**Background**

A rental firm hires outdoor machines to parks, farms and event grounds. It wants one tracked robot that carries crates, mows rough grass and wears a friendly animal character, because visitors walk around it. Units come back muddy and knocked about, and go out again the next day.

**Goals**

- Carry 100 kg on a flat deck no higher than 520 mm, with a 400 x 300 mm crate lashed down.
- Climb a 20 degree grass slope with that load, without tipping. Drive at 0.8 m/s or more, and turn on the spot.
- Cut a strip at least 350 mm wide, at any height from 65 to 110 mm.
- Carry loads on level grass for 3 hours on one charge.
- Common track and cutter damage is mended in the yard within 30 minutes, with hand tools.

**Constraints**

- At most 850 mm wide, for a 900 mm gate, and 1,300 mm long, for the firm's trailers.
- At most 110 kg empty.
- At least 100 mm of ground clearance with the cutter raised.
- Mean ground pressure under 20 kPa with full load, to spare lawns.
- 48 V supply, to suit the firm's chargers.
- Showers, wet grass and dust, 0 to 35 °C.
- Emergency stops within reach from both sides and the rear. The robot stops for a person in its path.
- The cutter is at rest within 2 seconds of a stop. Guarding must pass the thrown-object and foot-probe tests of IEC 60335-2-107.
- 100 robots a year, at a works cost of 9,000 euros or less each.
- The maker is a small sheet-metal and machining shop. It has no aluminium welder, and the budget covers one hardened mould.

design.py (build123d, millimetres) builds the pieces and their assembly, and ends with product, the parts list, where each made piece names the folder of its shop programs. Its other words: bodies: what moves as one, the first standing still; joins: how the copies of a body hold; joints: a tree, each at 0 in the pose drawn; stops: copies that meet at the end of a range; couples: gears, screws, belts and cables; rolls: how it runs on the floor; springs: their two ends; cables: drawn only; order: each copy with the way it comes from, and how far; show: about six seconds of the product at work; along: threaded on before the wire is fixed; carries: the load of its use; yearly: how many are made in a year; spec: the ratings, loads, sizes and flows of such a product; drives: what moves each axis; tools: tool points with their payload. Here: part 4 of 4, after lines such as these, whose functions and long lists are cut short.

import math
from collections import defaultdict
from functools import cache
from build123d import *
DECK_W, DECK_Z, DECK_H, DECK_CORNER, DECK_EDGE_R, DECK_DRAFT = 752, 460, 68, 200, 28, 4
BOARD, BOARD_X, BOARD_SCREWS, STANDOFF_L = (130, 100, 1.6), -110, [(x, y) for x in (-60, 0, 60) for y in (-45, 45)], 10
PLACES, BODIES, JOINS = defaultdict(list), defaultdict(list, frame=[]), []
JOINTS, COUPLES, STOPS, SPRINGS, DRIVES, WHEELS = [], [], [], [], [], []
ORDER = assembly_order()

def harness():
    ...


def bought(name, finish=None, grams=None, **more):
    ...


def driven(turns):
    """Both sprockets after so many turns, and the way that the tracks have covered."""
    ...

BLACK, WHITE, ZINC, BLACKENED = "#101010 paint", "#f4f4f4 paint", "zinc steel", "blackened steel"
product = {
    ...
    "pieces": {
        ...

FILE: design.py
        "Sealing washer": bought("EPDM washer 5.3 x 10 x 2", "black rubber", material="rubber EPDM"),
        "Hub washer": bought("shaft end washer 5.3 x 24 x 3", ZINC, material="steel"),
        "Clinch nut M5": bought("CLINCH M5"),
        "Clinch nut M6": bought("CLINCH M6"),
        "Insert M5": bought("INSERT M5x8"),
        "Standoff": bought(f"STANDOFF M3x{STANDOFF_L}"),
    },
    "bodies": dict(BODIES),
    "joins": JOINS,
    "joints": JOINTS,
    "stops": STOPS,  # the track chain ends the idler's travel at 0, as drawn; in running the spring follows it 1.2 further, and the nut takes up TAKE_UP of wear
    "couples": COUPLES,
    "springs": SPRINGS,
    "drives": DRIVES,
    "rolls": {"along": (0, -1, 0), "wheels": WHEELS},  # the road rollers run on the track chains, whose shoes lie on the ground
    "tools": [{"on": "Deck-1", "at": (0, 260, DECK_Z), "payload_kg": 100}],
    "carries": [{"on": ["Deck-1"], "newtons": 1000}],
    # Rails
    #   48 V, 44 A rated and 90 A peak: battery > 80 A slow fuse > isolator > contactor > fuse block, and back from the busbar, in 16 mm2 wire.
    #   48 V branches, in 6 mm2 wire: 30 A fuses for the track drivers (25 A peak each), 40 A for the cutter's (40 A peak).
    #   48 V, 1.3 A: from the isolator through the 5 A control fuse to the converter.
    #   12 V, 8.3 A from the converter, of which 4.1 A are used: the board's J1, the fan (J7), the safety relay with both radars (J2), and through
    #     the relay's contacts the contactor's coil, the precharge relay (J10) and the three brakes (J3, J4, J8), 0.7 A each.
    #   5 V, 1 A, from U2: both ranging aerials and the receiver (J6, through the deck's plug).  3.3 V, from U3: processor, inertial sensor, CAN.
    # Each motor has its own driver: an orange phase cable, and a grey one for Hall sensors and encoder. The violet CAN cable runs from J5 through all three.
    # The blue cables reach the brakes, which Q1, Q2 and Q5 release. Q6 precharges the drivers, and Q3 closes the contactor once J10 senses that they are full.
    # Yellow cables take both channels of the three stop buttons and of both radars to the safety relay, and its torque-off outputs to the drivers: one pair of cores for the cutter's, one for the tracks'.
    # On a stop its prompt outputs take the cutter's torque off and let its brake fall, while the processor has the drivers slow the tracks at 1 m/s2.
    # After 1.1 s its delayed outputs take the tracks' torque off, open the contactor and let their brakes fall; the contactor's mirror contact, in the coil's cable, must answer before a reset.
    # The processor also stops the cutter when the inertial sensor tells a lift or a tilt. The orange cable from the charging socket goes to the pack's own protected inlet.
    "cables": harness(),  # cable ties hold those to the rear on the top cross bar, and are not drawn
    "order": ORDER,
    "show": [
        {"move": {"cutter": -720}, "seconds": 1},
        {"move": {"cutter": -4320, **driven(3)}, "seconds": 3, "steady": True},
        {"move": driven(0), "seconds": 2},
    ],
    "spec": {"grams": 87000, "volts": 48},
}
